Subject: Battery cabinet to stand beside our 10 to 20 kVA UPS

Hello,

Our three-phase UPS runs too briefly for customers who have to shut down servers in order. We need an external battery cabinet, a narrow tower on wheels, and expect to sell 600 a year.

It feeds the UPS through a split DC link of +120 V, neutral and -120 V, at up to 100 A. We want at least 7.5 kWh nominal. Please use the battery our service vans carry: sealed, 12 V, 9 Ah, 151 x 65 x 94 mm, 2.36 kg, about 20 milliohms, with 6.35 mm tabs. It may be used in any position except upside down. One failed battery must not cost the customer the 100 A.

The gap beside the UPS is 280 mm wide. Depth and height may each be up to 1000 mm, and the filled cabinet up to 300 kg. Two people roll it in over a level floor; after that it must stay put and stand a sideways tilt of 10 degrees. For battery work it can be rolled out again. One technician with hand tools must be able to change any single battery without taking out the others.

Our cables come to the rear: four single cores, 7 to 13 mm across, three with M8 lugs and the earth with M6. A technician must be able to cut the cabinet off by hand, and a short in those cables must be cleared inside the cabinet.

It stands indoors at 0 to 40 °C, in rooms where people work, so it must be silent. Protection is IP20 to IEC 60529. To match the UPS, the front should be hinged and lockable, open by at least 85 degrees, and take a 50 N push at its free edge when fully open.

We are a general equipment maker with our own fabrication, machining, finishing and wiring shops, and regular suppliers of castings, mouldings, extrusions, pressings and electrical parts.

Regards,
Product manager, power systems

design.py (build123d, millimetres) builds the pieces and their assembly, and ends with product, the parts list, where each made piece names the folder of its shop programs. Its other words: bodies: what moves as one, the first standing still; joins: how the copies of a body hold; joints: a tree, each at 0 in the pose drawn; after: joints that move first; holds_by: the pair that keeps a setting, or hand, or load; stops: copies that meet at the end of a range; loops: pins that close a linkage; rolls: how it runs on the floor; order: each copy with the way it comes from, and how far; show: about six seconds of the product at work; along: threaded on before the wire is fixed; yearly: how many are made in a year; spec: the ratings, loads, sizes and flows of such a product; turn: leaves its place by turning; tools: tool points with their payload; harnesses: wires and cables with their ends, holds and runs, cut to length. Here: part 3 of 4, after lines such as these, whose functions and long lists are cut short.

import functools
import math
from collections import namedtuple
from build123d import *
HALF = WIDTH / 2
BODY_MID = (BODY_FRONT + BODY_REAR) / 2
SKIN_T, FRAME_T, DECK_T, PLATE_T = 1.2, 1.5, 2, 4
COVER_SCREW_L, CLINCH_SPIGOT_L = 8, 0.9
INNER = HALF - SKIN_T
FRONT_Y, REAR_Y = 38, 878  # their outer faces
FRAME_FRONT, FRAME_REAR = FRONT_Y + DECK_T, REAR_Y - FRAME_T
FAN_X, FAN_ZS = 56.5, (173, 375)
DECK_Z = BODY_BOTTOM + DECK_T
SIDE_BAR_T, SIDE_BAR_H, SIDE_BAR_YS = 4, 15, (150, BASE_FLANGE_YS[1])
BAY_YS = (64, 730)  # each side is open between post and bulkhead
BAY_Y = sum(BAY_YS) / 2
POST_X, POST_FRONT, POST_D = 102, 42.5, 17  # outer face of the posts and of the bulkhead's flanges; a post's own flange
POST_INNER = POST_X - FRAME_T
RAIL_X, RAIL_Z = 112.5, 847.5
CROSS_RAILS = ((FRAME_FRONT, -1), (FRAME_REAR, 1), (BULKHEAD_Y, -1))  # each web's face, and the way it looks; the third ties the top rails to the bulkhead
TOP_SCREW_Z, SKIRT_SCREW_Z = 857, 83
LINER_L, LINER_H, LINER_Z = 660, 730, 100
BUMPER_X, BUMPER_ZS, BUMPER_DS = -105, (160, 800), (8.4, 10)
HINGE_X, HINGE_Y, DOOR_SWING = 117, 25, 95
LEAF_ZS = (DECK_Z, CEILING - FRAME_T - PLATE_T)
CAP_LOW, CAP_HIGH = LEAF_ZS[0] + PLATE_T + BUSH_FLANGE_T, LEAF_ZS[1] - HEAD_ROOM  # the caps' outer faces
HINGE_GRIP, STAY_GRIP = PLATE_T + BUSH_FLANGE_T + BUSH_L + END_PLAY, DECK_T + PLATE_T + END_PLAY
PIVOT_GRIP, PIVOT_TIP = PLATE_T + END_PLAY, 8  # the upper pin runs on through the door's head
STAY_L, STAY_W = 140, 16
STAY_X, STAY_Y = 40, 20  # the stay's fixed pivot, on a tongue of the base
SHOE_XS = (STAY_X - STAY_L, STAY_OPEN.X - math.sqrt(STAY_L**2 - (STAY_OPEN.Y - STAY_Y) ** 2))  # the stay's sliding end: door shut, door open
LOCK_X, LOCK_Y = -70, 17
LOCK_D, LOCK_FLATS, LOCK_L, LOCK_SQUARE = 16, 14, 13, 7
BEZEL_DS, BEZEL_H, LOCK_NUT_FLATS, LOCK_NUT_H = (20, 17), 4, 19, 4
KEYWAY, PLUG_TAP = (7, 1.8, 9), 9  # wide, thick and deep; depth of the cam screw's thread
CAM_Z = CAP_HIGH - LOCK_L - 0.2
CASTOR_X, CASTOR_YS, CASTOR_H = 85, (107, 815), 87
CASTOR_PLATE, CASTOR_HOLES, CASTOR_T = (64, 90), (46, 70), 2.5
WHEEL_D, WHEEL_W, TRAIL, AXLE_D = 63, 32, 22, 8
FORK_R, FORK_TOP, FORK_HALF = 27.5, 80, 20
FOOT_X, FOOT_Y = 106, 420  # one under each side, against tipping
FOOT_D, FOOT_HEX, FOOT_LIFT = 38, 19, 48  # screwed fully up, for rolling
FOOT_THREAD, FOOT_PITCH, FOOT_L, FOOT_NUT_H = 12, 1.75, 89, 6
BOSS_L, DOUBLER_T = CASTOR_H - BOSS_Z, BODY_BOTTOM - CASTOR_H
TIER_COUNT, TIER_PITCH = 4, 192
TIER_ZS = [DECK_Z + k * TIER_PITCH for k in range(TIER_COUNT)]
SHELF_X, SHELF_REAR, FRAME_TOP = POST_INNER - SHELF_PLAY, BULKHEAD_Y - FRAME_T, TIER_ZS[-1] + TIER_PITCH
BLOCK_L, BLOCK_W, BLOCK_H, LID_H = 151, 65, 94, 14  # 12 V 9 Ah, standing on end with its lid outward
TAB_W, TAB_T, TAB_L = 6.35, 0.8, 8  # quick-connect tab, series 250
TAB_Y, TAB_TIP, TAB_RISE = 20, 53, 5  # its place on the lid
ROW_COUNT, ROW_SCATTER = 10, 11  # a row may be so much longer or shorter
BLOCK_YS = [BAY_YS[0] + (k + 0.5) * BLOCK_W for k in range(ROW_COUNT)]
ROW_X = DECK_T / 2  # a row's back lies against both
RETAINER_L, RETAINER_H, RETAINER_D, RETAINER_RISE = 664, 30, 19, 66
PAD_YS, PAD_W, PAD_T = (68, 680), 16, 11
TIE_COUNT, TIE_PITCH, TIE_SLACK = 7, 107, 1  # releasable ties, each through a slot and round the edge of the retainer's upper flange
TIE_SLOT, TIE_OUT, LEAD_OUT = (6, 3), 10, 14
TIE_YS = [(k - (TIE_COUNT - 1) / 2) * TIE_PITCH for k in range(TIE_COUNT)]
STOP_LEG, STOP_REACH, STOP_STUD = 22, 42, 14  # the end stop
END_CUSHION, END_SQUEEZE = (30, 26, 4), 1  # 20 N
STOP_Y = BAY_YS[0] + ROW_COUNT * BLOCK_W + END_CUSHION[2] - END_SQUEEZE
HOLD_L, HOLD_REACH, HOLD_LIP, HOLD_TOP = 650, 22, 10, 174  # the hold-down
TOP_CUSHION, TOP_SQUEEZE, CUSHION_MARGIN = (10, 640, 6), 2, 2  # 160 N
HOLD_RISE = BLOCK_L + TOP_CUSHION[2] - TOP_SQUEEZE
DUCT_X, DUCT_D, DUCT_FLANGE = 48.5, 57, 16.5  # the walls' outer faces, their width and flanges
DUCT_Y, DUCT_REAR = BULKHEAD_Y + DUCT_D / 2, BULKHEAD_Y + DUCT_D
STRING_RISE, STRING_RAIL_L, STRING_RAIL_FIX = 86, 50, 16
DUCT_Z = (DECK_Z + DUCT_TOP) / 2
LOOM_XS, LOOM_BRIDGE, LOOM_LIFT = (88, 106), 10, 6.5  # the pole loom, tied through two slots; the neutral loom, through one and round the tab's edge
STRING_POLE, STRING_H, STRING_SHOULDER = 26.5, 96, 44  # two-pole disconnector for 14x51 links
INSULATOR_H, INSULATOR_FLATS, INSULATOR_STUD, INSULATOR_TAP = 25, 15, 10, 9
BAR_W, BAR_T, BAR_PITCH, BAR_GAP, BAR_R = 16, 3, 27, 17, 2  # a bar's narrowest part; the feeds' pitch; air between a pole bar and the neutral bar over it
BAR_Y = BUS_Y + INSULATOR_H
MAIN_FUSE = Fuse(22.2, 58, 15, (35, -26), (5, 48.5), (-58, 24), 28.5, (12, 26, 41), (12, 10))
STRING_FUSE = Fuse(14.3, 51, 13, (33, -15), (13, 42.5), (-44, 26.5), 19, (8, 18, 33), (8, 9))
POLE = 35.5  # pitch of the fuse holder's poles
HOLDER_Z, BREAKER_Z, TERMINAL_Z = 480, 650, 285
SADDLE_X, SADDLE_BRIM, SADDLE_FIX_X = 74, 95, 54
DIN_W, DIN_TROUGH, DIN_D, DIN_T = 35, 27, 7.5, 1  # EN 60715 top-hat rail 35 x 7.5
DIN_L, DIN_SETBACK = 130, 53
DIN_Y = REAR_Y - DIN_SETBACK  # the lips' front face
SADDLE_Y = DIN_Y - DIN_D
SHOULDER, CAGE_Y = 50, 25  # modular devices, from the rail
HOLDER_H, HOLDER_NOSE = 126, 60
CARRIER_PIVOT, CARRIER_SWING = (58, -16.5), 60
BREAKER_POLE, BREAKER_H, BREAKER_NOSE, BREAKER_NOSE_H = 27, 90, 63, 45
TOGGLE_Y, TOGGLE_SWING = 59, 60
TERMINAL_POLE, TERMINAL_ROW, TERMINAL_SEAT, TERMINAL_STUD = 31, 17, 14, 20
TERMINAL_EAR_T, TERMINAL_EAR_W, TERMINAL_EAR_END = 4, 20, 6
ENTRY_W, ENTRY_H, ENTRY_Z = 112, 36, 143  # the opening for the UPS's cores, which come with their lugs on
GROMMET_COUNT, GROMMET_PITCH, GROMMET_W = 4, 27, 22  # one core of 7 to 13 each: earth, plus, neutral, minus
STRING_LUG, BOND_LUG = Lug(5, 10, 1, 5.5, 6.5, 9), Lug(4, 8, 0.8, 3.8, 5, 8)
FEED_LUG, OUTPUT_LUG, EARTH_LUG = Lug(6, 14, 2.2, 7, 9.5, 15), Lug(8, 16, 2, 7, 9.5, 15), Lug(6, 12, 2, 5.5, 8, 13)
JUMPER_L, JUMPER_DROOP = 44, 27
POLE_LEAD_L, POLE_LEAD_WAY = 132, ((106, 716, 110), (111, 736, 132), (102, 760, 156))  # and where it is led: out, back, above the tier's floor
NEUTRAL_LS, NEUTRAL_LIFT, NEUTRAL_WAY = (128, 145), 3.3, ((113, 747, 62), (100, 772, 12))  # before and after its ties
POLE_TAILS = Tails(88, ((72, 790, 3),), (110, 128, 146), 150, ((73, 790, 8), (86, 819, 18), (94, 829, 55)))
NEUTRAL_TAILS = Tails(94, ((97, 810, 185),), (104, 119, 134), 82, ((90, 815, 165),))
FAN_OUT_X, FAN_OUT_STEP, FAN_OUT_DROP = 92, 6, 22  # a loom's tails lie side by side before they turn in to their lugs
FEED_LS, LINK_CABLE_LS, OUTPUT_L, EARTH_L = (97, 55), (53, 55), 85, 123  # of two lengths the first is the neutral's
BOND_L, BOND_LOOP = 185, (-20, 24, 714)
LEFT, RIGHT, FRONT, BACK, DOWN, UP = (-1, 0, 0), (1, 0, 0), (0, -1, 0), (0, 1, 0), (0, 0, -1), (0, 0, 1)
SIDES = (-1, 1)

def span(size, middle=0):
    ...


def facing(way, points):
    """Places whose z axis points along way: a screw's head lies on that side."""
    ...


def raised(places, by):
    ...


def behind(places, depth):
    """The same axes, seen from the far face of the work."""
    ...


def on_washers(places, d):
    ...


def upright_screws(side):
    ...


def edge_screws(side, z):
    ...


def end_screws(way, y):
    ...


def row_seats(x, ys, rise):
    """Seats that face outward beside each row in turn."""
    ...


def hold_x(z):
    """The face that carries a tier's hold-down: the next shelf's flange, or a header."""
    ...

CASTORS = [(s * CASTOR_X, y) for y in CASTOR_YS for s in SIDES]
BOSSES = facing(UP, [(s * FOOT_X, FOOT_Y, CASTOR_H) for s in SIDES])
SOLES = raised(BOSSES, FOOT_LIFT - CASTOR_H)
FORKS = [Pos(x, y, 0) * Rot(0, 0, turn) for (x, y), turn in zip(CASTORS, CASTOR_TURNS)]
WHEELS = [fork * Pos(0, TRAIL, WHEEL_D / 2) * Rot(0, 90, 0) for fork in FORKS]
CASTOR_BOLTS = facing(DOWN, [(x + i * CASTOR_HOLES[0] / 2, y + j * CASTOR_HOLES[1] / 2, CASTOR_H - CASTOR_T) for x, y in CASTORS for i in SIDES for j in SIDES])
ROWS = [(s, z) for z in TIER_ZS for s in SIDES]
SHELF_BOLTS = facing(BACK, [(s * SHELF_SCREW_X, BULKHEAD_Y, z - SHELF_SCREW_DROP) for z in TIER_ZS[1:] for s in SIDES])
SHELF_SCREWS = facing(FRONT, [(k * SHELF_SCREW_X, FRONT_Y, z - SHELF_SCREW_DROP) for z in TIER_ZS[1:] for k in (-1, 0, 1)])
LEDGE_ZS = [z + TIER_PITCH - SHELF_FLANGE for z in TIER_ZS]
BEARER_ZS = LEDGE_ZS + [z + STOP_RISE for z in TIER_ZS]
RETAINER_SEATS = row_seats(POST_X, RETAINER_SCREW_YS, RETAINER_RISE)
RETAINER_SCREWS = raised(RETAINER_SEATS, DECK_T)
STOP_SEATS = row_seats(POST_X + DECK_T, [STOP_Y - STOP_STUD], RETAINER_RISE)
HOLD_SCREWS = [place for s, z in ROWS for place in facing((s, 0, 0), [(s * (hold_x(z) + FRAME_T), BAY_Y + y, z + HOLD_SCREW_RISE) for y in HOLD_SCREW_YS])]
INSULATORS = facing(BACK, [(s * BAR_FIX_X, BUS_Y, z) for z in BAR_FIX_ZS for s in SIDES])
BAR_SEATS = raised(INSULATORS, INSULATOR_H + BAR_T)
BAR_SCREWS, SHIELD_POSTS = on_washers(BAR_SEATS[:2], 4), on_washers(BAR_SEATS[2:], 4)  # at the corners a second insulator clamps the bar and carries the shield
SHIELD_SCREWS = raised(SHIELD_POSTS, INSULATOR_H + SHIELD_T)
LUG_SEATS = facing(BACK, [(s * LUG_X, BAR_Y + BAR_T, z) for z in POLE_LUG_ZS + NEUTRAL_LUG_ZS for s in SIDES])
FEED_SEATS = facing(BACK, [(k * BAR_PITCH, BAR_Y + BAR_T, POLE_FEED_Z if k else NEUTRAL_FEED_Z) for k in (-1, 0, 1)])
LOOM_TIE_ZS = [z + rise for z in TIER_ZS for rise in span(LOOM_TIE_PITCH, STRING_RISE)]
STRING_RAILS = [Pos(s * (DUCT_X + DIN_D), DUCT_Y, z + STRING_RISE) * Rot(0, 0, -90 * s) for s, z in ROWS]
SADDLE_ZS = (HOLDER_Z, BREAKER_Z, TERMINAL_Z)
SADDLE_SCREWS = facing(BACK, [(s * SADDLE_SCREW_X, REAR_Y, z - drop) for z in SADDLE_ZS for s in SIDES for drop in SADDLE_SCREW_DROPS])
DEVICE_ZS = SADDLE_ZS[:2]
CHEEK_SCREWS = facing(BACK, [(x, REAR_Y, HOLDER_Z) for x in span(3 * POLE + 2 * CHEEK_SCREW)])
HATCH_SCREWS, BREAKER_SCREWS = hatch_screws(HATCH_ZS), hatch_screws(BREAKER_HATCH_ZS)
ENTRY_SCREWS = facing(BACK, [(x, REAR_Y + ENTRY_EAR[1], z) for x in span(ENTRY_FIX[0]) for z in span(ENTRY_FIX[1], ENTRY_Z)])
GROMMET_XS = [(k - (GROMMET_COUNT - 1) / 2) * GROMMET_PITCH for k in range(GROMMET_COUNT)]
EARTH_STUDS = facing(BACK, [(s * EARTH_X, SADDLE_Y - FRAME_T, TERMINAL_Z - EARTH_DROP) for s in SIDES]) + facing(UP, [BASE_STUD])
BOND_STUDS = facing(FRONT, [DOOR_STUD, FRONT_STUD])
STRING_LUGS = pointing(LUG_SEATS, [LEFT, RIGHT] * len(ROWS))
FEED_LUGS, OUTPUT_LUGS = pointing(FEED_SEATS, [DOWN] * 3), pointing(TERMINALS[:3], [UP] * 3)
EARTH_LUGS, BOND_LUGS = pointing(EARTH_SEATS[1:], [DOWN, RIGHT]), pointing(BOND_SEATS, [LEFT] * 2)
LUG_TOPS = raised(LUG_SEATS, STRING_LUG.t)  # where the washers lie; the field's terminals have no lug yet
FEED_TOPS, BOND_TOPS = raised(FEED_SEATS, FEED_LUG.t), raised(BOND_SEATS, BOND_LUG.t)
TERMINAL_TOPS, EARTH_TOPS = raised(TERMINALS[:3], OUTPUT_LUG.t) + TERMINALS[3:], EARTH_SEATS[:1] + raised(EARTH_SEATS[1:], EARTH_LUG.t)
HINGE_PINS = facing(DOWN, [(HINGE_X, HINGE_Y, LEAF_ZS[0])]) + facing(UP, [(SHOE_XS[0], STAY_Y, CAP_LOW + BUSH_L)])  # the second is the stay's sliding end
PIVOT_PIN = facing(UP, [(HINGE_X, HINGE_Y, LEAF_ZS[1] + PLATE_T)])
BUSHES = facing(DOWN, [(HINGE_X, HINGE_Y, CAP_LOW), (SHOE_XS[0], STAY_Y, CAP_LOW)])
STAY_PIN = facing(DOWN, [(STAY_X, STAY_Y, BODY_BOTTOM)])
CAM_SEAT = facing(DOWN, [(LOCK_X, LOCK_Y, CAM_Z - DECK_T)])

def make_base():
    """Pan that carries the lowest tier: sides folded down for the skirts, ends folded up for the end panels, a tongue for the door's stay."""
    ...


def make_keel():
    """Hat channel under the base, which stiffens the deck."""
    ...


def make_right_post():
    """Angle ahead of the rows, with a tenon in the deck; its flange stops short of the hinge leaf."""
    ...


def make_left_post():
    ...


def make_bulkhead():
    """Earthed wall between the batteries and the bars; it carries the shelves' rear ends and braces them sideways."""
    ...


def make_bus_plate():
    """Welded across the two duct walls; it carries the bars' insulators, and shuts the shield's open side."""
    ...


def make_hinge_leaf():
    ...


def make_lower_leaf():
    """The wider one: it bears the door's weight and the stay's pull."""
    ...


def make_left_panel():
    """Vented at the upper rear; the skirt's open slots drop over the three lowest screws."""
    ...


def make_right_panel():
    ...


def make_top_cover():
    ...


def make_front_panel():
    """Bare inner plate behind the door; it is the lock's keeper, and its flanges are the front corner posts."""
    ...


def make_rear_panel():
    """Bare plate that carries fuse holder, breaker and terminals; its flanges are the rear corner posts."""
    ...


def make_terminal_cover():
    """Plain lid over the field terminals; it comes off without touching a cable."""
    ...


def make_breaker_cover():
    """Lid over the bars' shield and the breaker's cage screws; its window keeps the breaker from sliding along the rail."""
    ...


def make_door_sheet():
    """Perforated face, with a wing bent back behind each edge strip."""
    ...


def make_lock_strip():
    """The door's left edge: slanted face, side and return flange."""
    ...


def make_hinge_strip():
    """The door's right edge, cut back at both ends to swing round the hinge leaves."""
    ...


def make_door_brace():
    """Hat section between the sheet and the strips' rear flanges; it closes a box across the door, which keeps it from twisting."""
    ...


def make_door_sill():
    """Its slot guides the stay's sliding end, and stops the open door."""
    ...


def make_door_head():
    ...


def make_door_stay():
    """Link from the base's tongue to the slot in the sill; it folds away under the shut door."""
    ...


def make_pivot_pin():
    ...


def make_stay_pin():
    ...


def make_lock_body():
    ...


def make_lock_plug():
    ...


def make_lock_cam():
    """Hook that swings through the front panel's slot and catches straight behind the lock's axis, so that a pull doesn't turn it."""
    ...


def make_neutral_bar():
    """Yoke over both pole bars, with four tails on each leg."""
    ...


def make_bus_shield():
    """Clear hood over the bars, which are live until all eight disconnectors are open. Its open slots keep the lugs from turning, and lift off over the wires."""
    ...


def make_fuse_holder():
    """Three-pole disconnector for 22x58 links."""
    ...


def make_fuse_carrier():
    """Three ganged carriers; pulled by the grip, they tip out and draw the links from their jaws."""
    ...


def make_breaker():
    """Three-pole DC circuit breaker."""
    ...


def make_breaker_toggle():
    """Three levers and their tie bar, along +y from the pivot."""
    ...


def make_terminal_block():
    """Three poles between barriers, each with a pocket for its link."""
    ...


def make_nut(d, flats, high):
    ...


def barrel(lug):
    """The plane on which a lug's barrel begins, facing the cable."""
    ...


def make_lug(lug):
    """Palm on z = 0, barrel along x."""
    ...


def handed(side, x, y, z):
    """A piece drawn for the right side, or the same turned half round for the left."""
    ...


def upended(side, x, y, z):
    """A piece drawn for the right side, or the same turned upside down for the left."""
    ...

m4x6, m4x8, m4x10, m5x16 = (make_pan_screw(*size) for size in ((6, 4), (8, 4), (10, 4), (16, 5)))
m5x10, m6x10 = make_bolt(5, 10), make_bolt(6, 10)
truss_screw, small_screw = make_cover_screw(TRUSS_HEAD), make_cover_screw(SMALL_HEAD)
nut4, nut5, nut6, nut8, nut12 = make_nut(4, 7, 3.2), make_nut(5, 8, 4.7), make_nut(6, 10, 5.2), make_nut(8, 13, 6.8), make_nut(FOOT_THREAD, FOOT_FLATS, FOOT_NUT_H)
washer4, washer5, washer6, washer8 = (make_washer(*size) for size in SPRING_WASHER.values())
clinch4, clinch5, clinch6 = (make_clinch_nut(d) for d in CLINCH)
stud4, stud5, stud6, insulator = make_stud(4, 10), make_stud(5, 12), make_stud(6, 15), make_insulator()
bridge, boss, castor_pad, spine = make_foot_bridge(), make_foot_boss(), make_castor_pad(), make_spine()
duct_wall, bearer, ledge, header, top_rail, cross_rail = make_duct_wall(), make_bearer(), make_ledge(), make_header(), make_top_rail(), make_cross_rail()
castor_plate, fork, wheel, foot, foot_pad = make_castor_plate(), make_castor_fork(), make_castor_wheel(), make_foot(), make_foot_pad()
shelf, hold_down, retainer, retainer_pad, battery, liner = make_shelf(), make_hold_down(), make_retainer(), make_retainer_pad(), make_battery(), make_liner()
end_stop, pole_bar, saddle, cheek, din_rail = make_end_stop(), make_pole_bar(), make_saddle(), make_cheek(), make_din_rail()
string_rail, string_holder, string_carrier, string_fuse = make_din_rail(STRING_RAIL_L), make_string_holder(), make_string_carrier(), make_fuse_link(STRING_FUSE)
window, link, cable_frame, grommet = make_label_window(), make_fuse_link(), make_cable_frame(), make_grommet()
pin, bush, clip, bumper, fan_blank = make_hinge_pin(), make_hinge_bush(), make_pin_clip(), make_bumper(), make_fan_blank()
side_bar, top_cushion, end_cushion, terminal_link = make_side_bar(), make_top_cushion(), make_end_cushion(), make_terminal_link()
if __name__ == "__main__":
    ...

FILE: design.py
    string_lug, feed_lug, output_lug, earth_lug, bond_lug = (make_lug(lug) for lug in (STRING_LUG, FEED_LUG, OUTPUT_LUG, EARTH_LUG, BOND_LUG))
    assembly = Compound(children=[
        Location() * make_base(),  # Base-1
        *[Pos(s * (INNER - DECK_T - SIDE_BAR_T / 2), 0, 0) * side_bar for s in SIDES],  # Side bar
        Location() * make_keel(),  # Keel-1
        *[handed(s, FOOT_X, FOOT_Y, CASTOR_H) * bridge for s in SIDES],  # Foot bridge
        *[place * boss for place in BOSSES],  # Foot boss
        *[Pos(x, y, CASTOR_H) * castor_pad for x, y in CASTORS],  # Castor pad
        Location() * make_left_post(),  # Left post-1
        Location() * make_right_post(),  # Right post-1
        Location() * make_bulkhead(),  # Bulkhead-1
        *[upended(s, DUCT_X, DUCT_Y, DUCT_Z) * duct_wall for s in SIDES],  # Duct wall
        Location() * make_bus_plate(),  # Bus plate-1
        *[Pos(0, BAY_YS[0], z) * bearer for z in BEARER_ZS],  # Bearer
        *[Pos(0, SHELF_REAR, z) * ledge for z in LEDGE_ZS],  # Ledge
        *[Pos(0, 0, z) * spine for z in LEDGE_ZS],  # Spine
        *[handed(s, POST_INNER, BAY_Y, FRAME_TOP) * header for s in SIDES],  # Header
        *[place * clinch5 for place in behind(RETAINER_SEATS, FRAME_T)],  # Retainer nut
        *[handed(s, INNER, BODY_MID, RAIL_Z) * top_rail for s in SIDES],  # Top rail
        *[Pos(0, y, RAIL_Z) * Rot(0, 0, 90 * s) * cross_rail for y, s in CROSS_RAILS],  # Cross rail
        *[place * clinch4 for s in SIDES for place in behind(edge_screws(s, TOP_SCREW_Z), SKIN_T + FRAME_T)],  # Top rail nut
        *[place * clinch4 for place in behind(end_screws(FRONT, FRAME_FRONT)[2:] + end_screws(BACK, FRAME_REAR)[2:], FRAME_T)],  # Cross rail nut
        Pos(HINGE_X, HINGE_Y, LEAF_ZS[0]) * make_lower_leaf(),  # Lower leaf-1
        Pos(HINGE_X, HINGE_Y, LEAF_ZS[1]) * make_hinge_leaf(),  # Hinge leaf-1
        *[Pos(x, y, 0) * castor_plate for x, y in CASTORS],  # Castor plate
        *[place * fork for place in FORKS],  # Castor fork
        *[place * wheel for place in WHEELS],  # Castor wheel
        *[place * washer6 for place in CASTOR_BOLTS],  # Castor washer
        *[place * m6x10 for place in on_washers(CASTOR_BOLTS, 6)],  # Castor bolt
        *[place * foot for place in SOLES],  # Foot
        *[place * foot_pad for place in SOLES],  # Foot pad
        *[place * nut12 for place in behind(BOSSES, BOSS_L)],  # Foot lock nut
        *[Pos(0, 0, z) * shelf for z in TIER_ZS[1:]],  # Shelf
        *[place * clinch6 for place in behind(SHELF_BOLTS, FRAME_T + DECK_T)],  # Shelf nut
        *[place * washer6 for place in SHELF_BOLTS],  # Shelf washer
        *[place * m6x10 for place in on_washers(SHELF_BOLTS, 6)],  # Shelf bolt
        *[Location(Plane((s * ROW_X, y, z + BLOCK_L / 2), x_dir=UP, z_dir=(s, 0, 0))) * battery for s, z in ROWS for y in BLOCK_YS],  # Battery
        *[handed(s, POST_X, BAY_Y, z + RETAINER_RISE) * retainer for s, z in ROWS],  # Retainer

        *[place * retainer_pad for place in behind(row_seats(POST_X, [sum(PAD_YS) / 2], RETAINER_RISE), 0)],  # Retainer pad
        *[place * washer5 for place in RETAINER_SCREWS],  # Retainer washer
        *[place * m5x16 for place in on_washers(RETAINER_SCREWS, 5)],  # Retainer screw
        *[upended(s, POST_X, STOP_Y, z + RETAINER_RISE) * end_stop for s, z in ROWS],  # End stop
        *[place * end_cushion for place in facing(FRONT, [(s * (POST_X - STOP_REACH + CUSHION_MARGIN + END_CUSHION[0] / 2), STOP_Y, z + RETAINER_RISE) for s, z in ROWS])],  # End cushion
        *[place * stud5 for place in raised(STOP_SEATS, -2 * DECK_T)],  # Stop stud
        *[place * washer5 for place in STOP_SEATS],  # Stop washer
        *[place * nut5 for place in on_washers(STOP_SEATS, 5)],  # Stop nut
        *[handed(s, hold_x(z), BAY_Y, z) * hold_down for s, z in ROWS],  # Hold down
        *[place * top_cushion for place in facing(DOWN, [(s * (hold_x(z) - HOLD_REACH + CUSHION_MARGIN + TOP_CUSHION[0] / 2), BAY_Y, z + HOLD_RISE) for s, z in ROWS])],  # Top cushion
        *[place * washer4 for place in HOLD_SCREWS],  # Hold down washer
        *[place * m4x8 for place in on_washers(HOLD_SCREWS, 4)],  # Hold down screw
        *[place * insulator for place in INSULATORS + SHIELD_POSTS],  # Insulator
        *[handed(s, 0, BAR_Y + BAR_T / 2, 0) * pole_bar for s in SIDES],  # Pole bar
        Pos(0, BAR_Y + BAR_T / 2, 0) * make_neutral_bar(),  # Neutral bar-1
        *[place * clinch5 for place in behind(LUG_SEATS, BAR_T)],  # Lug nut
        *[place * stud6 for place in raised(FEED_SEATS, -BAR_T)],  # Feed stud
        *[place * washer4 for place in BAR_SEATS],  # Bar washer
        *[place * m4x10 for place in BAR_SCREWS],  # Bar screw
        *[place * string_rail for place in STRING_RAILS],  # String rail
        *[place * m4x6 for place in row_seats(DUCT_X + DIN_T, span(2 * STRING_RAIL_FIX, DUCT_Y), STRING_RISE)],  # String rail screw
        *[place * string_holder for place in STRING_RAILS],  # String holder
        *[place * string_carrier for place in STRING_RAILS],  # String carrier
        *[place * Pos(x, *STRING_FUSE.at) * string_fuse for place in STRING_RAILS for x in span(STRING_POLE)],  # String fuse
        *[place * string_lug for place in STRING_LUGS],  # String lug
        *[place * washer5 for place in LUG_TOPS],  # Lug washer
        *[place * m5x10 for place in on_washers(LUG_TOPS, 5)],  # Lug screw
        *[place * feed_lug for place in FEED_LUGS],  # Feed lug
        *[place * washer6 for place in FEED_TOPS],  # Feed washer
        *[place * nut6 for place in on_washers(FEED_TOPS, 6)],  # Feed nut
        Location() * make_bus_shield(),  # Bus shield-1
        *[place * m4x8 for place in SHIELD_SCREWS],  # Shield screw
        Location() * make_rear_panel(),  # Rear panel-1
        *[Pos(0, SADDLE_Y, z) * saddle for z in SADDLE_ZS],  # Saddle
        *[place * truss_screw for place in SADDLE_SCREWS],  # Saddle screw
        *[upended(s, 3 * POLE / 2, FRAME_REAR, HOLDER_Z) * cheek for s in SIDES],  # Cheek
        *[place * clinch4 for place in behind(CHEEK_SCREWS, 2 * FRAME_T)],  # Cheek nut
        *[place * small_screw for place in CHEEK_SCREWS],  # Cheek screw
        *[Pos(0, DIN_Y, z) * din_rail for z in DEVICE_ZS],  # DIN rail
        *[place * m4x6 for place in facing(BACK, [(s * SADDLE_FIX_X, SADDLE_Y + DIN_T, z) for z in DEVICE_ZS for s in SIDES])],  # Rail screw
        Pos(0, DIN_Y, HOLDER_Z) * make_fuse_holder(),  # Fuse holder-1
        Pos(0, DIN_Y, HOLDER_Z) * make_fuse_carrier(),  # Fuse carrier-1
        *[Pos(k * POLE, DIN_Y, HOLDER_Z) * window for k in (-1, 0, 1)],  # Label window
        *[Pos(0, DIN_Y, HOLDER_Z) * Pos(k * POLE, *MAIN_FUSE.at) * link for k in (-1, 0, 1)],  # Fuse link
        Pos(0, DIN_Y, BREAKER_Z) * make_breaker(),  # Breaker-1
        Pos(0, DIN_Y + TOGGLE_Y, BREAKER_Z) * Rot(TOGGLE_SWING / 2, 0, 0) * make_breaker_toggle(),  # Breaker toggle-1
        Pos(0, SADDLE_Y, TERMINAL_Z) * make_terminal_block(),  # Terminal block-1
        *[Pos(k * TERMINAL_POLE, SADDLE_Y + TERMINAL_SEAT, TERMINAL_Z) * terminal_link for k in (-1, 0, 1)],  # Terminal link
        *[place * m4x8 for place in facing(BACK, [(s * SADDLE_FIX_X, SADDLE_Y + TERMINAL_EAR_T, TERMINAL_Z) for s in SIDES])],  # Block screw
        *[place * output_lug for place in OUTPUT_LUGS],  # Output lug
        *[place * washer8 for place in TERMINAL_TOPS],  # Terminal washer
        *[place * nut8 for place in on_washers(TERMINAL_TOPS, 8)],  # Terminal nut
        *[place * stud6 for place in EARTH_STUDS],  # Earth stud
        *[place * earth_lug for place in EARTH_LUGS],  # Earth lug
        *[place * washer6 for place in EARTH_TOPS],  # Earth washer
        *[place * nut6 for place in on_washers(EARTH_TOPS, 6)],  # Earth nut
        Location() * make_terminal_cover(),  # Terminal cover-1
        Location() * make_breaker_cover(),  # Breaker cover-1
        *[place * truss_screw for place in BREAKER_SCREWS],  # Breaker cover screw
        *[upended(s, 0, REAR_Y, ENTRY_Z) * cable_frame for s in (1, -1)],  # Cable frame
        *[place * truss_screw for place in ENTRY_SCREWS],  # Cable frame screw
        *[Pos(x, REAR_Y, ENTRY_Z) * grommet for x in GROMMET_XS],  # Grommet
        *[place * truss_screw for place in HATCH_SCREWS],  # Terminal cover screw
        *[place * truss_screw for place in end_screws(BACK, REAR_Y)],  # Rear screw
        Location() * make_front_panel(),  # Front panel-1
        *[place * m4x8 for place in end_screws(FRONT, FRONT_Y) + SHELF_SCREWS],  # Front screw
        *[place * bumper for place in facing(BACK, [(BUMPER_X, FRONT_Y, z) for z in BUMPER_ZS])],  # Bumper
        *[place * fan_blank for place in facing(BACK, [(0, FRAME_FRONT, z) for z in FAN_ZS])],  # Fan blank
        Location() * make_left_panel(),  # Left panel-1
        Location() * make_right_panel(),  # Right panel-1
        *[place * liner for s in SIDES for place in facing((-s, 0, 0), [(s * INNER, BAY_Y, LINER_Z + LINER_H / 2)])],  # Liner
        *[place * truss_screw for s in SIDES for place in upright_screws(s) + edge_screws(s, SKIRT_SCREW_Z)],  # Side screw
        Location() * make_top_cover(),  # Top cover-1
        *[place * truss_screw for s in SIDES for place in edge_screws(s, TOP_SCREW_Z)],  # Top screw
        Location() * make_door_sheet(),  # Door sheet-1
        Location() * make_door_brace(),  # Door brace-1
        Location() * make_lock_strip(),  # Lock strip-1
        Location() * make_hinge_strip(),  # Hinge strip-1
        Location() * make_door_sill(),  # Door sill-1
        Location() * make_door_head(),  # Door head-1
        *[place * pin for place in HINGE_PINS],  # Hinge pin
        PIVOT_PIN[0] * make_pivot_pin(),  # Pivot pin-1
        *[place * bush for place in BUSHES],  # Hinge bush
        Pos(STAY_X - STAY_L / 2, STAY_Y, DECK_Z) * make_door_stay(),  # Door stay-1
        STAY_PIN[0] * make_stay_pin(),  # Stay pin-1
        *[place * clip for place in behind(HINGE_PINS, HINGE_GRIP) + behind(PIVOT_PIN, PIVOT_GRIP) + behind(STAY_PIN, STAY_GRIP)],  # Pin clip
        Pos(LOCK_X, LOCK_Y, CAP_HIGH) * make_lock_body(),  # Lock body-1
        Pos(LOCK_X, LOCK_Y, CAP_HIGH) * make_lock_plug(),  # Lock plug-1
        Pos(LOCK_X, LOCK_Y, CAP_HIGH - DECK_T) * Rot(180, 0, 0) * make_nut(LOCK_D, LOCK_NUT_FLATS, LOCK_NUT_H),  # Lock nut-1
        Pos(LOCK_X, LOCK_Y, CAM_Z) * make_lock_cam(),  # Lock cam-1
        CAM_SEAT[0] * washer4,  # Cam washer-1
        on_washers(CAM_SEAT, 4)[0] * m4x8,  # Cam screw-1
        *[place * stud4 for place in BOND_STUDS],  # Bond stud
        *[place * bond_lug for place in BOND_LUGS],  # Bond lug
        *[place * washer4 for place in BOND_TOPS],  # Bond washer
        *[place * nut4 for place in on_washers(BOND_TOPS, 4)],  # Bond nut
    ])


def copies(name, last, first=1):
    return [f"{name}-{k}" for k in range(first, last + 1)]


def batch(name, size, index):
    """The copies of one of several like sets, counted from 0."""
    return copies(name, size * (index + 1), size * index + 1)


def put(what, way=None, travel=30):
    step = {"put": [what] if isinstance(what, str) else what}
    return {**step, "from": way, "travel": travel} if way else step


def group(name, *steps):
    return {"group": name, "steps": list(steps)}


def with_nuts(name, k, way):
    """A copy, and the clinch nuts that are pressed into it on the bench."""
    return group(f"{name.lower()} {k}", put(f"{name}-{k}"), put(batch(f"{name} nut", CLINCHED[name][1], k - 1), way))


def made(material, finish, *names):
    return {name: {"folder": name.lower().replace(" ", "_"), "material": material, "finish": finish} for name in names}


def standard(size, *names, finish="zinc steel"):
    return {name: {"bought": size, "finish": finish} for name in names}


def unit(name, material, finish, grams, *threads):
    return {"bought": name, "material": material, "finish": finish, "grams": grams, **({"threads": list(threads)} if threads else {})}


def thread(male, d, pitch, start, end):
    return {"male": male, "d": d, "pitch": pitch, "from": start, "to": end}


def cover_screws(head, finish, *names):
    kind = f"{head} head screw JIS B 1111 M4x{COVER_SCREW_L}, cross recess and slot"
    return {name: unit(kind, "cold-heading steel C10C", finish, 1.4, thread(True, 4, 0.7, (0, 0, 0), (0, 0, -COVER_SCREW_L))) for name in names}


def on_side(name, side, each=1):
    """The copies that belong to the four rows of one side."""
    return [copy for row, (s, z) in enumerate(ROWS) if s == side for copy in batch(name, each, row)]


def shelf_steps(k):
    """A shelf goes in from the front, is set down on its bearers and bolted to the bulkhead."""
    return [with_nuts("Shelf", k, FRONT), {"put": [f"@shelf {k}"], "path": [[0, 0, 5], [0, -SHELF_REAR, 0]]},
            put(batch("Shelf washer", 2, k - 1), BACK), put(batch("Shelf bolt", 2, k - 1), BACK)]


def clamping_steps(row):
    """A row's retainer presses it onto the centre stops; its hold-down follows."""
    side, n = ROWS[row][0], row + 1
    out, inward = (side, 0, 0), (-side, 0, 0)
    return [group(f"end stop {n}", put(f"End stop-{n}"), put(f"Stop stud-{n}", inward, 50), put(f"End cushion-{n}", FRONT)),
            group(f"retainer {n}", put(f"Retainer-{n}"), put(f"Retainer pad-{n}", inward), put(f"@end stop {n}", inward), put(f"Stop washer-{n}", out), put(f"Stop nut-{n}", out)),
            put(f"@retainer {n}", out, 70), put(batch("Retainer washer", 2, row), out), put(batch("Retainer screw", 2, row), out, 40),
            group(f"hold down {n}", put(f"Hold down-{n}"), put(f"Top cushion-{n}", DOWN)), {"put": [f"@hold down {n}"], "path": [[0, 0, TOP_SQUEEZE], [side * 60, 0, 0]]},
            put(batch("Hold down washer", 3, row), out), put(batch("Hold down screw", 3, row), out, 40)]


def loading_steps(tier):
    """With both feet screwed down to the floor, a tier is filled from left and right in turn, and clamped before the next one up is begun."""
    rows = (2 * tier, 2 * tier + 1)
    # Two blocks of a row go in one place further back, clear of the lower hinge leaf and of the foot's stem at any height
    blocks = [{"put": [batch("Battery", ROW_COUNT, row)[k]], "path": [[0, BLOCK_W, 0]] * (k == 0 or abs(y - FOOT_Y) < BLOCK_W / 2) + [[ROWS[row][0] * (HALF + 5), 0, 0]]}
              for k, y in enumerate(BLOCK_YS) for row in rows]
    return blocks + [step for row in rows for step in clamping_steps(row)]


def closing_steps(row):
    """A row stays off the bars until its two links go in, when all else is wired and covered."""
    side, n, pivot = ROWS[row][0], row + 1, STRING_RAILS[row] * Pos(0, *CARRIER_PIVOT)
    return [group(f"string carrier {n}", put(f"String carrier-{n}"), put(batch("String fuse", 2, row), UP, 70)),
            {**put(f"@string carrier {n}", (side, 0, 0), 50), "turn": {"at": pivot.position, "axis": (0, side, 0), "angle": 90}}]


def lead(name, after, net, size, amps, start, way, end, holds=None, sleeved=False):
    """A harness of one wire; way lists the free lengths, points and holds between its ends."""
    run = ["a", *way, "b"]
    return {"name": name, "after": after, "ends": {"a": start, "b": end}, "holds": holds or {}, "runs": [{"via": run, "cover": "sleeve"} if sleeved else run],
            "wires": [[net, "a.1", "b.1", size, amps]]}


def ring(on, copy, lug, place):
    """A wire's end in the barrel of a lug."""
    mouth = place * barrel(lug).offset(lug.length).location
    return {"on": on, "drawn": copy, "by": f"ring M{lug.stud}", "at": mouth.position, "out": mouth.z_axis.direction}


def cage(on, x, z, out):
    return {"on": on, "by": "ferrule", "at": (x, DIN_Y + CAGE_Y, z), "out": out}


def spot(row, out, y, rise):
    """A point on a row's side of the cabinet, so high above its tier's floor."""
    side, z = ROWS[row]
    return side * out, y, z + rise


def string_cage(row, neutral, out):
    """A cage of a row's disconnector, whose rear pole is the neutral's."""
    at = spot(row, DUCT_X + DIN_D + CAGE_Y, span(STRING_POLE, DUCT_Y)[neutral], STRING_RISE + out[2] * STRING_H / 2)
    return {"on": f"String holder-{row + 1}", "by": "ferrule", "at": at, "out": out}


def row_wiring(row):
    """When all tiers are clamped, nine jumpers put a row in series. Its two leads are sleeved and reach the disconnector from opposite ends."""
    side, z = ROWS[row]
    blocks, after, name = batch("Battery", ROW_COUNT, row), f"Hold down screw-{len(HOLD_SCREWS)}", f"S{row // 2 + 1}{'PM'[row % 2]}"
    x, root = side * (ROW_X + BLOCK_H + TAB_RISE + TAB_T / 2), z + BLOCK_L / 2 + TAB_TIP + TAB_L

    def tab(k, end):
        return {"on": blocks[k], "by": "spade 6.3", "at": (x, BLOCK_YS[k] + end * TAB_Y, root), "out": DOWN, "row": BACK}

    pole, neutral = ((f"{STRING_WIRE} {POLES[k][1]}", STRING_AMPS) for k in (side, 0))
    ties = {f"t{k}": {"tie": f"Retainer-{row + 1}", "at": spot(row, POST_X + LEAD_OUT, BAY_Y + y, RETAINER_RISE + RETAINER_H / 2 + NEUTRAL_LIFT), "along": BACK} for k, y in enumerate(TIE_YS[1:], 1)}
    tied = [leg for tie in ties for leg in (TIE_PITCH + TIE_SLACK, tie)][1:]
    return [*[lead(f"Jumper {name}{k + 1}", after, f"{name}{k + 1}", f"{STRING_WIRE} black", STRING_AMPS,
                   tab(k, 1), [JUMPER_L, (x, BLOCK_YS[k] + BLOCK_W / 2, root - JUMPER_DROOP)], tab(k + 1, -1)) for k in range(ROW_COUNT - 1)],
            lead(f"Pole lead {name}", after, name, *pole, tab(-1, 1), [POLE_LEAD_L, *[spot(row, *p) for p in POLE_LEAD_WAY]], string_cage(row, False, UP), sleeved=True),
            lead(f"Neutral lead {name}", after, f"{name}0", *neutral, tab(0, -1),
                 [NEUTRAL_LS[0], *tied, NEUTRAL_LS[1], *[spot(row, *p) for p in NEUTRAL_WAY]], string_cage(row, True, DOWN), ties, sleeved=True)]


def tail_wiring(side, neutral):
    """One side's four tails to one bar. The three lower tiers' run up the duct wall as a wrapped loom, all at one potential, in releasable ties; the top tier's needs none."""
    *rows, top = [row for row, (s, z) in enumerate(ROWS) if s == side]
    tails, out, (net, colour) = (NEUTRAL_TAILS, UP, POLES[0]) if neutral else (POLE_TAILS, DOWN, POLES[side])
    name, after, size = f"{'Left' if side < 0 else 'Right'} {net}", "Lug screw-1", f"{STRING_WIRE} {colour}"
    tie_zs = LOOM_TIE_ZS[2:-1] if neutral else LOOM_TIE_ZS[:-2]

    def lug(row):
        k = neutral * len(ROWS) + row
        return ring(f"Lug screw-{k + 1}", f"String lug-{k + 1}", STRING_LUG, STRING_LUGS[k])

    ties = {f"t{k}": {"tie": f"Duct wall-{SIDES.index(side) + 1}", "at": (side * LOOM_XS[neutral], DUCT_REAR + LOOM_LIFT, z), "along": UP} for k, z in enumerate(tie_zs)}
    trunk = ["t0", *[leg for k in range(1, len(ties)) for leg in (tie_zs[k] - tie_zs[k - 1] + TIE_SLACK, f"t{k}")]]
    ends, runs = {}, [{"via": trunk, "cover": "spiral"}]
    for k, row in enumerate(rows):
        ends |= {f"a{k}": string_cage(row, neutral, out), f"b{k}": lug(row)}
        _, y, z = lug(row)["at"]
        runs += [[f"a{k}", tails.root, *[spot(row, *p) for p in tails.root_way], f"t{2 * k}"],
                 [f"t{len(ties) - 1}", tails.fans[k], (side * (FAN_OUT_X + k * FAN_OUT_STEP), y, z - FAN_OUT_DROP), f"b{k}"]]
    wires = [[net, f"a{k}.1", f"b{k}.1", size, STRING_AMPS] for k in range(len(rows))]
    return [{"name": f"{name} loom", "after": after, "ends": ends, "holds": ties, "runs": runs, "wires": wires},
            lead(f"{name} top tail", after, net, size, STRING_AMPS, string_cage(top, neutral, out), [tails.top, *[spot(top, *p) for p in tails.top_way]], lug(top))]


def main_wiring(k):
    """One pole, from its bar through breaker and fuse to the terminal block. The holder's cages are tightened on the bench, both ends of the feed through the breaker's hatch."""
    (net, colour), n = POLES[k], k + 2
    cable = (f"25 mm2 silicone {colour}", MAIN_AMPS)
    return [lead(f"Feed {net}", "Feed nut-1", net, *cable, ring(f"Feed stud-{n}", f"Feed lug-{n}", FEED_LUG, FEED_LUGS[n - 1]), [FEED_LS[abs(k)]],
                 cage("Breaker-1", k * BREAKER_POLE, BREAKER_Z + BREAKER_H / 2, UP)),
            lead(f"Link {net}", "@terminal saddle", f"{net} switched", *cable, cage("Breaker-1", k * BREAKER_POLE, BREAKER_Z - BREAKER_H / 2, DOWN), [LINK_CABLE_LS[abs(k)]],
                 cage("Fuse holder-1", k * POLE, HOLDER_Z + HOLDER_H / 2, UP)),
            lead(f"Output {net}", "@terminal saddle", f"{net} out", *cable, cage("Fuse holder-1", k * POLE, HOLDER_Z - HOLDER_H / 2, DOWN), [OUTPUT_L],
                 ring(f"Terminal link-{n}", f"Output lug-{n}", OUTPUT_LUG, OUTPUT_LUGS[n - 1]))]


MAIN_AMPS = 100
STRING_AMPS = MAIN_AMPS / TIER_COUNT
STRING_WIRE = "AWG10 silicone"  # 51 A, with fully insulated push-ons
POLES = {-1: ("BAT+", "red"), 0: ("N", "blue"), 1: ("BAT-", "black")}
BLACK, ZINC, IVORY = "#3c3c3e paint", "zinc steel", "#eeebe4 plastic"
CASTOR = f"swivel castor, nylon wheel {WHEEL_D} x {WHEEL_W}, plate {CASTOR_PLATE[1]} x {CASTOR_PLATE[0]}, 150 kg"
FOOT = f"levelling foot M{FOOT_THREAD} x {FOOT_L - FOOT_HEX}, rubber sole {FOOT_D}, stem of class 5.8"
HOLDER = "fuse holder 22x58, 3-pole, 690 V 125 A, DIN rail"
STRING_HOLDER = "fuse holder 14x51, 2-pole disconnector with blown-fuse indicators, 50 A 250 V DC a pole, DIN rail"
BREAKER = "circuit breaker, 3-pole, 125 A 500 V DC 10 kA, DIN rail"
TERMINAL_BLOCK = "stud terminal block, 3-pole, M8, 150 A 600 V"
LOCK = "quarter-turn cam lock 16 mm, keyed"
CLINCHED = {"Top rail": (2, 3), "Cross rail": (2, 2), "Shelf": (3, 2), "Cheek": (2, 1)}  # copies, and nuts in each
UPRIGHT_NUTS = {"Left post-1": on_side("Retainer nut", -1, 2)[::2], "Right post-1": on_side("Retainer nut", 1, 2)[::2], "Bulkhead-1": copies("Retainer nut", 16)[1::2]}
BAR_NUTS = {"Pole bar-1": copies("Lug nut", 8)[::2], "Neutral bar-1": batch("Lug nut", 8, 1), "Pole bar-2": copies("Lug nut", 8)[1::2]}
POSTS = ("Left post-1", "Right post-1")
CORNERS = ("front left", "front right", "rear left", "rear right")
FEET = ("left foot", "right foot")
DOOR_PLATES = ("Door sheet-1", "Lock strip-1", "Hinge strip-1")
CARRIER_AXIS = (0, DIN_Y + CARRIER_PIVOT[0], HOLDER_Z + CARRIER_PIVOT[1])
FOOT_RUN = -360 * FOOT_LIFT / FOOT_PITCH  # to the floor, with 16 of thread in the boss; it turns on to lift the wheels, and no stop keeps it in

product = {
    "name": "UPS external battery cabinet, tower, +/-120 V DC",
    "yearly": 600,
    "pieces": {
        **made("steel DC01", ZINC, "Left post", "Right post", "Bulkhead", "Duct wall", "Bus plate", "Bearer", "Ledge", "Spine", "Header", "Top rail", "Cross rail", "Lock cam"),
        **made("structural steel S355", ZINC, "Hinge leaf", "Lower leaf", "Door stay"),
        **made("mild steel S235", ZINC, "Base", "Keel", "Side bar", "Castor pad", "Foot bridge", "Foot boss"),
        **made("brass C360", "brass", "Hinge bush"),
        **made("free-cutting steel 11SMnPb30", ZINC, "Hinge pin", "Pivot pin", "Stay pin"),
        **made("galvanised steel DX51D", ZINC, "Front panel", "Rear panel", "Terminal cover", "Breaker cover", "Shelf", "End stop", "Saddle", "Cheek"),
        **made("steel DC01", BLACK, "Left panel", "Right panel", "Top cover", "Door sheet", "Lock strip", "Hinge strip", "Door brace", "Door sill", "Door head", "Retainer", "Hold down"),
        **made("copper ETP", "tin", "Pole bar", "Neutral bar"),
        **made("PC V0", "black plastic", "Liner", "Fan blank"),
        **made("PC V0", "clear", "Bus shield"),
        **made("foam", "black rubber", "Retainer pad", "Top cushion", "End cushion"),
        "Battery": unit("sealed lead-acid battery 12 V 9 Ah, 151 x 65 x 94, tabs 6.35", "ABS", "#1c1c1e plastic", 2360),
        "Castor plate": unit(CASTOR, "steel DC01", ZINC, 170),
        "Castor fork": unit(CASTOR, "steel DC01", ZINC, 150),
        "Castor wheel": unit(CASTOR, "PA6", "#dccb9f plastic", 110),
        "Foot": unit(FOOT, "cold-heading steel C10C", ZINC, 105, thread(True, FOOT_THREAD, FOOT_PITCH, (0, 0, FOOT_HEX), (0, 0, FOOT_L))),
        "Foot pad": unit(FOOT, "rubber NBR", "black rubber", 6),
        "Fuse holder": unit(HOLDER, "PA6-GF30 V0", IVORY, 390),
        "Fuse carrier": unit(HOLDER, "PA6-GF30 V0", IVORY, 75),
        "Label window": unit(HOLDER, "PC", "clear", 0.5),
        "Fuse link": unit("fuse 22x58, 125 A 250 V DC", "ceramic steatite", "white plastic", 55),
        "String holder": unit(STRING_HOLDER, "PA6-GF30 V0", IVORY, 170),
        "String carrier": unit(STRING_HOLDER, "PA6-GF30 V0", IVORY, 30),
        "String fuse": unit("fuse 14x51, 40 A 250 V DC", "ceramic steatite", "white plastic", 20),
        "Breaker": unit(BREAKER, "PA6-GF30 V0", IVORY, 480),
        "Breaker toggle": unit(BREAKER, "PA6-GF30 V0", "black plastic", 12),
        "Terminal block": unit(TERMINAL_BLOCK, "bakelite", "black plastic", 205),
        "Terminal link": unit(TERMINAL_BLOCK, "copper ETP", "tin", 45, *[thread(True, 8, 1.25, (0, 0, s * TERMINAL_ROW), (0, TERMINAL_STUD, s * TERMINAL_ROW)) for s in SIDES]),
        "DIN rail": unit(f"DIN rail EN 60715 35 x 7.5, slotted, {DIN_L} long", "steel DC01", ZINC, 45),
        "String rail": unit(f"DIN rail EN 60715 35 x 7.5, slotted, {STRING_RAIL_L} long", "steel DC01", ZINC, 17),
        "Cable frame": unit(f"half of a split cable entry frame, cut-out {ENTRY_W} x {ENTRY_H}", "PA6", "black plastic", 35),
        "Grommet": unit("slit grommet for a split cable entry frame, one core of 7 to 13", "rubber NBR", "black rubber", 9),
        "Lock body": unit(LOCK, "zinc", "chrome", 16, thread(True, LOCK_D, 1, (0, 0, 0), (0, 0, -LOCK_L))),
        "Lock plug": unit(LOCK, "zinc", "chrome", 13, thread(False, 4, 0.7, (0, 0, CAM_Z - CAP_HIGH - DECK_T), (0, 0, CAM_Z - CAP_HIGH - DECK_T + PLUG_TAP))),
        "Lock nut": unit(f"thin nut M{LOCK_D} x 1, {LOCK_NUT_FLATS} across flats", "mild steel S235", ZINC, 4, thread(False, LOCK_D, 1, (0, 0, 0), (0, 0, LOCK_NUT_H))),

        "Insulator": unit(f"stand-off insulator M4 x {INSULATOR_H}, male and female, 600 V", "BMC", "#8e2b22 plastic", 9,
                          thread(True, 4, 0.7, (0, 0, 0), (0, 0, -INSULATOR_STUD)), thread(False, 4, 0.7, (0, 0, INSULATOR_H), (0, 0, INSULATOR_H - INSULATOR_TAP))),
        **{name: unit(f"conical spring washer DIN 6796 M{d}", "spring steel", ZINC, grams)
           for d, grams, *names in ((4, 0.4, "Hold down washer", "Bar washer", "Bond washer", "Cam washer"), (5, 0.7, "Retainer washer", "Stop washer", "Lug washer"),
                                    (6, 1.4, "Castor washer", "Shelf washer", "Feed washer", "Earth washer"), (8, 3.1, "Terminal washer")) for name in names},
        "String lug": unit(f"insulated crimp ring lug 6 mm2, M{STRING_LUG.stud}, straight, 600 V", "copper ETP", "tin", 2),
        **{name: unit(f"crimp ring lug {size} mm2, M{lug.stud}", "copper ETP", "tin", grams)
           for name, lug, size, grams in (("Feed lug", FEED_LUG, 25, 9), ("Output lug", OUTPUT_LUG, 25, 10), ("Earth lug", EARTH_LUG, 16, 7), ("Bond lug", BOND_LUG, 2.5, 1))},
        **cover_screws("truss", "blackened steel", "Side screw", "Top screw"),
        **cover_screws("truss", "nickel", "Saddle screw", "Rear screw", "Terminal cover screw", "Breaker cover screw", "Cable frame screw"),
        **cover_screws("pan", "nickel", "Cheek screw"),
        **standard("ISO7045 M4x6", "Rail screw", "String rail screw"),
        **standard("ISO7045 M4x8", "Front screw", "Hold down screw", "Block screw", "Shield screw", "Cam screw"),
        **standard("ISO7045 M4x10", "Bar screw"),
        **standard("ISO7045 M5x16", "Retainer screw"),
        **standard("ISO4017 M5x10", "Lug screw"),
        **standard("ISO4017 M6x10", "Castor bolt", "Shelf bolt"),
        **standard("ISO4032 M4", "Bond nut"),
        **standard("ISO4032 M5", "Stop nut"),
        **standard("ISO4032 M6", "Earth nut", "Feed nut"),
        **standard("ISO4032 M8", "Terminal nut"),
        **standard("ISO4035 M12", "Foot lock nut"),
        **standard("CLINCH M4", "Top rail nut", "Cross rail nut", "Cheek nut"),
        **standard("CLINCH M5", "Lug nut", "Retainer nut"),
        **standard("CLINCH M6", "Shelf nut"),
        **standard("STUD M4x10", "Bond stud"),
        **standard("STUD M5x12", "Stop stud"),
        **standard("STUD M6x15", "Earth stud", "Feed stud"),
        **standard("DIN6799 5", "Pin clip"),
        **standard("FOOT 10x4", "Bumper", finish="black rubber"),
    },
    "bodies": {
        "frame": ["Base-1"],
        # Pins, clips and bushes are free to turn in their holes, and go with the piece that carries them
        "door": [*DOOR_PLATES, "Door brace-1", "Door sill-1", "Door head-1", "Hinge bush-1", "Lock body-1", "Lock nut-1", "Bond stud-1", "Bond lug-1", "Bond washer-1", "Bond nut-1"],
        "stay": ["Door stay-1", "Hinge pin-2", "Hinge bush-2", "Pin clip-2"],
        "lock": ["Lock plug-1", "Lock cam-1", "Cam washer-1", "Cam screw-1"],
        "fuse carrier": ["Fuse carrier-1", *copies("Label window", 3), *copies("Fuse link", 3)],
        "toggle": ["Breaker toggle-1"],
        **{f"{corner} fork": [f"Castor fork-{k}"] for k, corner in enumerate(CORNERS, 1)},
        **{f"{corner} wheel": [f"Castor wheel-{k}"] for k, corner in enumerate(CORNERS, 1)},
        **{name: [f"Foot-{k}", f"Foot pad-{k}"] for k, name in enumerate(FEET, 1)},
        **{f"{name} nut": [f"Foot lock nut-{k}"] for k, name in enumerate(FEET, 1)},
    },
    "joins": [
        # Spot welds in the laps, short MIG fillets at posts, bulkhead, bearers, spines, bars, rails, leaves, doublers and bosses, TIG tacks inside the door
        *[[name, "Base-1", "weld"] for name in ("Keel-1", "Lower leaf-1", *copies("Side bar", 2), *copies("Castor pad", 4), *copies("Foot bridge", 2), *POSTS, "Bulkhead-1", *copies("Duct wall", 2))],
        *[[f"{name}-{k}", f"Foot bridge-{k}", "weld"] for name in ("Foot boss", "Side bar") for k in (1, 2)],
        *[[name, "Bulkhead-1", "weld"] for name in copies("Duct wall", 2) + copies("Ledge", 4) + copies("Header", 2) + ["Cross rail-3"]],
        *[["Bus plate-1", wall, "weld"] for wall in copies("Duct wall", 2)],
        *[[f"Spine-{k}", f"{name}-{k}", "weld"] for name in ("Bearer", "Ledge") for k in range(1, TIER_COUNT + 1)],
        *[[name, post, "weld"] for k, post in enumerate(POSTS, 1) for name in (*copies("Bearer", 8), f"Header-{k}", "Cross rail-1")],
        *[[name, top, "weld"] for top in copies("Top rail", 2) for name in copies("Cross rail", len(CROSS_RAILS))],
        ["Hinge leaf-1", "Top rail-2", "weld"],
        *[[name, "Door sheet-1", "weld"] for name in DOOR_PLATES[1:]],
        *[[member, name, "weld"] for member in ("Door brace-1", "Door sill-1", "Door head-1") for name in DOOR_PLATES],
        # Self-clinching nuts and studs
        ["Earth stud-3", "Base-1", "press"],
        *[[nut, f"{name}-{k + 1}", "press"] for name, (count, nuts) in CLINCHED.items() for k in range(count) for nut in batch(f"{name} nut", nuts, k)],
        *[[nut, sheet, "press"] for sheet, nuts in (UPRIGHT_NUTS | BAR_NUTS).items() for nut in nuts],
        *[[stud, bar, "press"] for stud, bar in zip(copies("Feed stud", 3), BAR_NUTS)],
        *[[f"Stop stud-{k}", f"End stop-{k}", "press"] for k in range(1, 9)],
        *[[name, "Saddle-3", "press"] for name in copies("Earth stud", 2)],
        ["Bond stud-1", "Hinge strip-1", "press"], ["Bond stud-2", "Front panel-1", "press"],
        # Self-adhesive pads and films
        *[[f"{foam}-{k}", f"{steel}-{k}", "glue"] for foam, steel in (("Retainer pad", "Retainer"), ("Top cushion", "Hold down"), ("End cushion", "End stop")) for k in range(1, 9)],
        ["Liner-1", "Left panel-1", "glue"], ["Liner-2", "Right panel-1", "glue"],
        *[[name, "Front panel-1", "glue"] for name in copies("Bumper", 2) + copies("Fan blank", 2)],
        # Clipped in
        *[[f"String holder-{k}", f"String rail-{k}", "snap"] for k in range(1, 9)],
        *[[name, f"String carrier-{k + 1}", "snap"] for k in range(8) for name in batch("String fuse", 2, k)],
        *[[name, half, "snap"] for half in copies("Cable frame", 2) for name in copies("Grommet", GROMMET_COUNT)],
        ["Fuse holder-1", "DIN rail-1", "snap"], ["Breaker-1", "DIN rail-2", "snap"], *[[name, "Fuse carrier-1", "snap"] for name in copies("Fuse link", 3)],
    ],
    "joints": [
        {"name": "door", "type": "hinge", "on": "frame", "moves": "door", "at": [HINGE_X, HINGE_Y, CAP_LOW], "axis": UP, "range": [0, DOOR_SWING], "after": {"lock": 90}, "holds_by": "hand"},
        {"name": "stay", "type": "hinge", "on": "frame", "moves": "stay", "at": [STAY_X, STAY_Y, DECK_Z], "axis": UP},
        {"name": "lock", "type": "hinge", "on": "door", "moves": "lock", "at": [LOCK_X, LOCK_Y, CAP_HIGH], "axis": DOWN, "range": [0, 90], "holds_by": ["Lock plug-1", "Lock body-1"]},
        {"name": "fuse carrier", "type": "hinge", "on": "frame", "moves": "fuse carrier", "at": CARRIER_AXIS, "axis": LEFT,
         "range": [0, CARRIER_SWING], "holds_by": ["Fuse carrier-1", "Fuse holder-1"]},
        {"name": "breaker", "type": "hinge", "on": "frame", "moves": "toggle", "at": [0, DIN_Y + TOGGLE_Y, BREAKER_Z], "axis": LEFT,
         "range": [0, TOGGLE_SWING], "holds_by": ["Breaker toggle-1", "Breaker-1"]},
        *[{"name": f"{corner} swivel", "type": "hinge", "on": "frame", "moves": f"{corner} fork", "at": [x, y, FORK_TOP], "axis": UP} for corner, (x, y) in zip(CORNERS, CASTORS)],
        *[{"name": f"{corner} wheel", "type": "hinge", "on": f"{corner} fork", "moves": f"{corner} wheel", "at": place.position, "axis": place.z_axis.direction}
          for corner, place in zip(CORNERS, WHEELS)],
        *[{"name": name, "type": "screw", "on": "frame", "moves": name, "at": place.position, "axis": UP, "pitch": FOOT_PITCH,
           "range": [FOOT_RUN, 0]} for name, place in zip(FEET, BOSSES)],
        *[{"name": f"{name} nut", "type": "screw", "on": name, "moves": f"{name} nut", "at": place.position, "axis": UP, "pitch": FOOT_PITCH,
           "range": [0, -FOOT_RUN], "after": {name: FOOT_RUN}} for name, place in zip(FEET, behind(BOSSES, BOSS_L))],
    ],
    "stops": [{"joint": "door", "at": 0, "between": ["Lock strip-1", "Bumper-1"]},
              {"joint": "door", "at": DOOR_SWING, "between": ["Door sill-1", "Hinge bush-2"]}],
    "loops": [{"between": ["door", "stay"], "type": "slot", "at": [SHOE_XS[0], STAY_Y, CAP_LOW], "axis": UP, "along": RIGHT}],
    # Sideways it stands to 13 degrees with the feet down; on its wheels alone to 10, and to 7 with them swivelled inward
    "rolls": {"along": FRONT, "wheels": [[f"{corner} wheel", f"Castor wheel-{k}"] for k, corner in enumerate(CORNERS, 1)]},
    # The only supply is the four strings: +120 V, neutral and -120 V DC, 25 A each. Both ends of each 120 V row pass a 40 A fuse in that row's disconnector
    # to their bars; each bar feeds a pole of the 125 A breaker, then a 125 A link and a field terminal, where the UPS's cable is landed.
    # The field earth comes to the left stud beside the terminals.
    "harnesses": [
        *[harness for row in range(len(ROWS)) for harness in row_wiring(row)],
        *[harness for side in SIDES for neutral in (False, True) for harness in tail_wiring(side, neutral)],
        *[harness for k in POLES for harness in main_wiring(k)],
        lead("Frame earth", "Earth nut-2", "PE", "16 mm2 green-yellow", 0,
             ring("Earth stud-2", "Earth lug-1", EARTH_LUG, EARTH_LUGS[0]), [EARTH_L], ring("Earth stud-3", "Earth lug-2", EARTH_LUG, EARTH_LUGS[1])),
        lead("Door bond", "Pin clip-1", "PE", "2.5 mm2 flex green-yellow", 0,
             ring("Bond stud-1", "Bond lug-1", BOND_LUG, BOND_LUGS[0]), [BOND_L, BOND_LOOP], ring("Bond stud-2", "Bond lug-2", BOND_LUG, BOND_LUGS[1])),
    ],
